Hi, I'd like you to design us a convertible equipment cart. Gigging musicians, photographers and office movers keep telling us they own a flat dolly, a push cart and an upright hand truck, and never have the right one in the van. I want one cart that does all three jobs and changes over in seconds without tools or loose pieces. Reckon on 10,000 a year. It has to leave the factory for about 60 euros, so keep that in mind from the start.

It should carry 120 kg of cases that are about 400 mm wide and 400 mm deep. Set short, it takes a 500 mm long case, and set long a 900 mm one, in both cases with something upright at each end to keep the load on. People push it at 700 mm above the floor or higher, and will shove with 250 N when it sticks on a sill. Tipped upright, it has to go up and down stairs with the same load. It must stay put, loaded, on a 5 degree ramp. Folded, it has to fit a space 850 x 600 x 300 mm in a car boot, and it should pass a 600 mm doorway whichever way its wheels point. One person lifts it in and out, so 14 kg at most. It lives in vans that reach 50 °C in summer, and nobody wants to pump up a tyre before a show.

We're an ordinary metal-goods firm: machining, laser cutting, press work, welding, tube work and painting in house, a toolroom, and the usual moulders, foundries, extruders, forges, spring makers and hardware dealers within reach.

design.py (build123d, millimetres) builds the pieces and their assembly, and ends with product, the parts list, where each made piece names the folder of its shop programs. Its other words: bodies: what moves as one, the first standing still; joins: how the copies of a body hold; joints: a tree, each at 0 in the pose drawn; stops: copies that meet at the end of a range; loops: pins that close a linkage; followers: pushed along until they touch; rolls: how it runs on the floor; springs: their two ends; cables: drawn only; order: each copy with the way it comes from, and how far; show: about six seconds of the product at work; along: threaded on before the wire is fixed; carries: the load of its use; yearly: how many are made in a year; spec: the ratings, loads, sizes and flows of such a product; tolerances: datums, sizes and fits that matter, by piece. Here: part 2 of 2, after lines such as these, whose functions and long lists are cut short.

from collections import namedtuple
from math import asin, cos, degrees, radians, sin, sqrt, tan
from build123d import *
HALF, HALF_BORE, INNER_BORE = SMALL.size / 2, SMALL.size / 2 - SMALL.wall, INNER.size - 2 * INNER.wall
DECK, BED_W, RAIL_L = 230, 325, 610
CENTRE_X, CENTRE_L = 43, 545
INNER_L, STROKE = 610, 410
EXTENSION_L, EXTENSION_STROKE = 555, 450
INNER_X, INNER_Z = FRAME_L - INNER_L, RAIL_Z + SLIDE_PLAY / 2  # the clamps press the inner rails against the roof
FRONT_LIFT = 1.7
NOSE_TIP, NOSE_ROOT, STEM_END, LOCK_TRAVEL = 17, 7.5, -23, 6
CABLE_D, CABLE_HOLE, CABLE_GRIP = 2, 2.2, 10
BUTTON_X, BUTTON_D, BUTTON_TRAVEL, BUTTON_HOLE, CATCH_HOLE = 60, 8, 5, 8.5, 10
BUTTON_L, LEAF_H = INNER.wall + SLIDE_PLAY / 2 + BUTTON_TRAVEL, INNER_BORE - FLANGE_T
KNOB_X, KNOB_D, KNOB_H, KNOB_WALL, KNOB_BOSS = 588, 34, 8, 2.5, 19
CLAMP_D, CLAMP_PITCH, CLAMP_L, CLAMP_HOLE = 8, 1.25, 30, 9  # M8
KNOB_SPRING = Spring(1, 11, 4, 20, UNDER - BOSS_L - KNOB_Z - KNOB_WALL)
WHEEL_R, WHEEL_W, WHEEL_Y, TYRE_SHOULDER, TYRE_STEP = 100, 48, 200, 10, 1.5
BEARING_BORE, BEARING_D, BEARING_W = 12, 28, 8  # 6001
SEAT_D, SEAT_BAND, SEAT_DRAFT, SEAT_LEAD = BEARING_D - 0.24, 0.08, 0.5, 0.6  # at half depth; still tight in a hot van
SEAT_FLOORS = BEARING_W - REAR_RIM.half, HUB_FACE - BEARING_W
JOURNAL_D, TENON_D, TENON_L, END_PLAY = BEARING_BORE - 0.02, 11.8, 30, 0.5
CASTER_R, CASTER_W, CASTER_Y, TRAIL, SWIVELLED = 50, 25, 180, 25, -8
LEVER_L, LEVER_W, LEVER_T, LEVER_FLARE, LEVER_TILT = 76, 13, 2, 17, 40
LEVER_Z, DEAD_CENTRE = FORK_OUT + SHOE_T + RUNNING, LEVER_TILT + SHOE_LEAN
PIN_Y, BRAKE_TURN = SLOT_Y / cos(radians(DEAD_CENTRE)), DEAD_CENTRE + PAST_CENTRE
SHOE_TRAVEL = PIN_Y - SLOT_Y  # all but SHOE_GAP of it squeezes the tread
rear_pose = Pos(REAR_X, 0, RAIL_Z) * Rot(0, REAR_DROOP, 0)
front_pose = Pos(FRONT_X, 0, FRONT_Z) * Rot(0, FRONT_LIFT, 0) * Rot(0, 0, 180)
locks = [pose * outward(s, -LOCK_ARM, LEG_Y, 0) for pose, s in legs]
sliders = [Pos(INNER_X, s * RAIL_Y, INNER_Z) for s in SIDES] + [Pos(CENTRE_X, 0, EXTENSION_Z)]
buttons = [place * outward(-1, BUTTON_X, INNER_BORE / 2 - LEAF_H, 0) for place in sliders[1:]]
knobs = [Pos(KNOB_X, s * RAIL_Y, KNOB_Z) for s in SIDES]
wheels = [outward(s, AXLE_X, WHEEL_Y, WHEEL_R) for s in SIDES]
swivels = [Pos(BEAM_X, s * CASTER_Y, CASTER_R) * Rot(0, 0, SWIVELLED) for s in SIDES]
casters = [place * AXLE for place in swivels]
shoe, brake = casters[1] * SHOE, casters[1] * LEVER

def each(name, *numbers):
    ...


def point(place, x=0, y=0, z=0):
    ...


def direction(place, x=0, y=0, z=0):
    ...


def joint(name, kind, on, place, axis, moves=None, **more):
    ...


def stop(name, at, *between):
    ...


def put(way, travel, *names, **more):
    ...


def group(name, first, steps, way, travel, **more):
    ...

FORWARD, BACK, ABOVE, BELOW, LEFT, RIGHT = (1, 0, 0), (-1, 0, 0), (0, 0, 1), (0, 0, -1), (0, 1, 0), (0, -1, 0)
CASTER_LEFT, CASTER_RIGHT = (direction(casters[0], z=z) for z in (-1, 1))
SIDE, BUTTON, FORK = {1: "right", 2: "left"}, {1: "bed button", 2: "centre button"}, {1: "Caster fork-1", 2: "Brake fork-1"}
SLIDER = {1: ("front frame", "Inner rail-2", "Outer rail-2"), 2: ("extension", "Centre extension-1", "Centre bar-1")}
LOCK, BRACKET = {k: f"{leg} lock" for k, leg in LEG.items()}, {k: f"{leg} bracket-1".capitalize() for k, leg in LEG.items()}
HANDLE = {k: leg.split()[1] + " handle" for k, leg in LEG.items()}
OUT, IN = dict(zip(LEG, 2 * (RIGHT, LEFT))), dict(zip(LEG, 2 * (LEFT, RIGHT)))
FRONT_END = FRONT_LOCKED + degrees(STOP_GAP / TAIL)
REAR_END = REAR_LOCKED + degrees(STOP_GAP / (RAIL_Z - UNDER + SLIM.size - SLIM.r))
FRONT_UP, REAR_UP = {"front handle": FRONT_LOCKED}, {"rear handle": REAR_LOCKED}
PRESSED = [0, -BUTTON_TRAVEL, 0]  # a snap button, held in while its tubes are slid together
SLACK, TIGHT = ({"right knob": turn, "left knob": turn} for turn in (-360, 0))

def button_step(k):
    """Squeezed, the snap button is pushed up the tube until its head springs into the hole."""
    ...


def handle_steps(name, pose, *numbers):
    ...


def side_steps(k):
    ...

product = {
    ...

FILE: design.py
    "joints": [
        # The last catches lie at STROKE and EXTENSION_STROKE; a button pressed in there lets its slide pull right out
        joint("bed", "slide", "main frame", sliders[0], FORWARD, "front frame", range=[0, RAIL_L - INNER_X], comes_out=True,
              after=SLACK, holds_by=["Clamp screw-1", "Inner rail-1"]),
        # The extension needs the bed open only to come right out, past the front bar
        joint("extension", "slide", "main frame", sliders[2], FORWARD, range=[0, CENTRE_L], comes_out=True,
              after={**FRONT_UP, **REAR_UP, **SLACK, "bed": STROKE}, holds_by=["Button-2", "Centre bar-1"]),
        # The plungers hold a handle upright only; it leaves that place while its cable is pressed
        joint("front handle", "hinge", "front frame", front_pose, LEFT, range=[-FRONT_LIFT, FRONT_END],
              holds_by=["Plunger-3", BRACKET[3]]),
        joint("rear handle", "hinge", "main frame", rear_pose, RIGHT, range=[0, REAR_END], after=FRONT_UP,
              holds_by=["Plunger-1", BRACKET[1]]),
        *(joint(LOCK[k], "slide", HANDLE[k], locks[k - 1], IN[k], range=[0, LOCK_TRAVEL]) for k in LOCK),
        # Pressed in by BUTTON_TRAVEL, a button rides on the outer tube's wall; a finger can press it further
        *(joint(BUTTON[k], "slide", SLIDER[k][0], buttons[k - 1], RIGHT, range=[0, BUTTON_TRAVEL]) for k in BUTTON),
        *(one for k, side in SIDE.items() for one in (
            joint(f"{side} knob", "screw", "main frame", knobs[k - 1], ABOVE, pitch=CLAMP_PITCH, range=[-13 * 360, 0], comes_out=True),
            joint(f"{side} wheel", "hinge", "main frame", wheels[k - 1], LEFT),
            joint(f"{side} swivel", "hinge", "front frame", swivels[k - 1], ABOVE),
            joint(f"{side} caster", "hinge", f"{side} swivel", casters[k - 1], CASTER_LEFT))),
        joint("brake", "hinge", "left swivel", brake, CASTER_RIGHT, range=[0, BRAKE_TURN], holds_by=["Brake lever-1", "Brake fork-1"]),
        joint("brake shoe", "slide", "left swivel", shoe, direction(shoe, y=-1), range=[0, SHOE_TRAVEL]),
    ],
    "loops": [{"between": ["brake", "brake shoe"], "type": "slot", "at": point(shoe, 0, PIN_Y, LEVER_Z + LEVER_T / 2),
               "axis": CASTER_RIGHT, "along": direction(brake, x=1)}],
    "stops": [
        stop("bed", 0, "Sleeve-1", "Outer rail-1"),
        stop("extension", 0, "Centre extension-1", "End cap-1"),
        stop("front handle", -FRONT_LIFT, "Front handle-1", "Centre bar-1"),
        stop("front handle", FRONT_END, "Front handle-1", "Stop block-1"),
        stop("rear handle", 0, "Rear handle-1", "Tie-2"),
        stop("rear handle", REAR_END, "Rear handle-1", "Rear bar-1"),
        *(stop(LOCK[k], 0, f"Plunger clip-{k}", f"{HANDLE[k].capitalize()}-1") for k in LOCK),
        *(stop(LOCK[k], LOCK_TRAVEL, f"Plunger-{k}", f"{HANDLE[k].capitalize()}-1") for k in LOCK),
        *(stop(BUTTON[k], 0, f"Button-{k}", SLIDER[k][1]) for k in BUTTON),
        *(stop(f"{SIDE[k]} knob", 0, f"Clamp screw-{k}", f"Inner rail-{k}") for k in SIDE),
        *(stop("brake", at, "Brake lever-1", "Brake shoe-1") for at in (0, BRAKE_TURN)),
    ],
    "followers": [
        # Plungers and buttons spring into their holes by themselves, but only a hand takes them out
        *({"joint": LOCK[k], "between": [f"Plunger-{k}", BRACKET[k]], "toward": -1} for k in LOCK),
        *({"joint": BUTTON[k], "between": [f"Button-{k}", SLIDER[k][2]], "toward": -1} for k in BUTTON),
    ],
    "springs": [
        *({"copy": f"Lock spring-{k}", "from": [HANDLE[k], point(place, z=-HALF_BORE)], "to": [LOCK[k], point(place, z=NOSE_ROOT)]}
          for k, place in enumerate(locks, 1)),
        *({"copy": f"Button spring-{k}", "from": [SLIDER[k][0], point(place, z=LEAF_H)], "to": [BUTTON[k], point(place)]}
          for k, place in enumerate(buttons, 1)),
        *({"copy": f"Knob spring-{k}", "from": [f"{SIDE[k]} knob", point(place, z=KNOB_WALL)],
           "to": ["main frame", point(place, z=KNOB_WALL + KNOB_SPRING.fitted_length)]} for k, place in enumerate(knobs, 1)),
    ],
    # Release cables, swaged in once the plungers are fitted: pressed in the middle, each draws both plungers of its handle
    "cables": [{"d": CABLE_D, "finish": "blackened steel", "through": [[LOCK[k], point(locks[k - 1], z=STEM_END), LEFT] for k in pair]}
               for pair in ((1, 2), (3, 4))],
    "rolls": {"along": FORWARD, "wheels": [*([f"{SIDE[k]} wheel", f"Rear tyre-{k}"] for k in SIDE),
                                           *([f"{SIDE[k]} caster", f"Caster tyre-{k}"] for k in SIDE)]},
    "order": [
        # Each frame is powder coated after its last weld, before anything else goes on it
        {"put": ["Caster beam-1"]}, put(ABOVE, 30, *each("Stem bush", 1, 2)),
        put(ABOVE, 30, *each("Post", 1, 2)), put(ABOVE, 30, "Front bar-1"), put(ABOVE, 10, "Saddle-1"),
        put(ABOVE, 30, *each("Sleeve", 1, 2)), put(BACK, 60, *each("Inner rail", 1, 2)),
        put(FORWARD, 30, *each("Stop block", 1, 2)), put(FORWARD, 30, BRACKET[3], BRACKET[4]), button_step(1),
        *group("bed", "Centre extension-1", [
            put(FORWARD, 15, "Narrow plug-5"), button_step(2),
            *group("main frame", "Rear bar-1", [
                put(ABOVE, 30, *each("Outer rail", 1, 2)), put(BELOW, 30, *each("Tie", 1, 2)),
                *group("centre bar", "Centre bar-1", [put(BACK, 10, "End cap-1")], ABOVE, 30),
                put(BELOW, 30, *each("Skid", 1, 2), *each("Clamp boss", 1, 2), BRACKET[1], BRACKET[2]),
                *group("axle", "Axle tube-1", [put(OUT[k], TENON_L + 5, f"Stub axle-{k}") for k in SIDE], BACK, 40),
            ], BACK, RAIL_L, aside={"Button-2": PRESSED}),
        ], BACK, RAIL_L, aside={"Button-1": PRESSED}),
        put(BACK, 20, *each("Big plug", 1, 2)),
        put(RIGHT, 20, "Big plug-3", *each("Narrow plug", 1, 3)), put(LEFT, 20, "Big plug-4", *each("Narrow plug", 2, 4)),
        put(ABOVE, 10, *each("Grip strip", 1, 2)),
        *handle_steps("rear handle", rear_pose, 1, 2), *handle_steps("front handle", front_pose, 3, 4),
        *side_steps(1), *side_steps(2),
    ],
    "show": [
        {"move": FRONT_UP, "seconds": 1.1},
        {"move": REAR_UP, "seconds": 1.1},
        {"move": SLACK, "seconds": 0.4},
        {"move": {"bed": STROKE, "extension": EXTENSION_STROKE}, "seconds": 1.4},
        {"move": TIGHT, "seconds": 0.4},
        {"move": {"right swivel": -SWIVELLED, "left swivel": -SWIVELLED}, "seconds": 0.2},
        {"move": {"roll": 400}, "seconds": 1.3},
        {"move": {"brake": BRAKE_TURN}, "seconds": 0.3},
    ],
    "carries": [{"on": ["Outer rail-1", "Outer rail-2", "Centre bar-1"], "newtons": 1335}],
    "tolerances": {"Rear hub": {"features": [{"at": [0, 0, z], "size": [-SEAT_BAND, SEAT_BAND]}
                                             for z in (SEAT_FLOORS[0] - BEARING_W / 2, SEAT_FLOORS[1] + BEARING_W / 2)]}},
    "spec": {"size": [None, 2 * WHEEL_Y + WHEEL_W, None], "grams": 12850, "celsius": [-10, 60],
             "loads": [{"joint": f"{end} handle", "newtons": 300} for end in ("front", "rear")]},
}
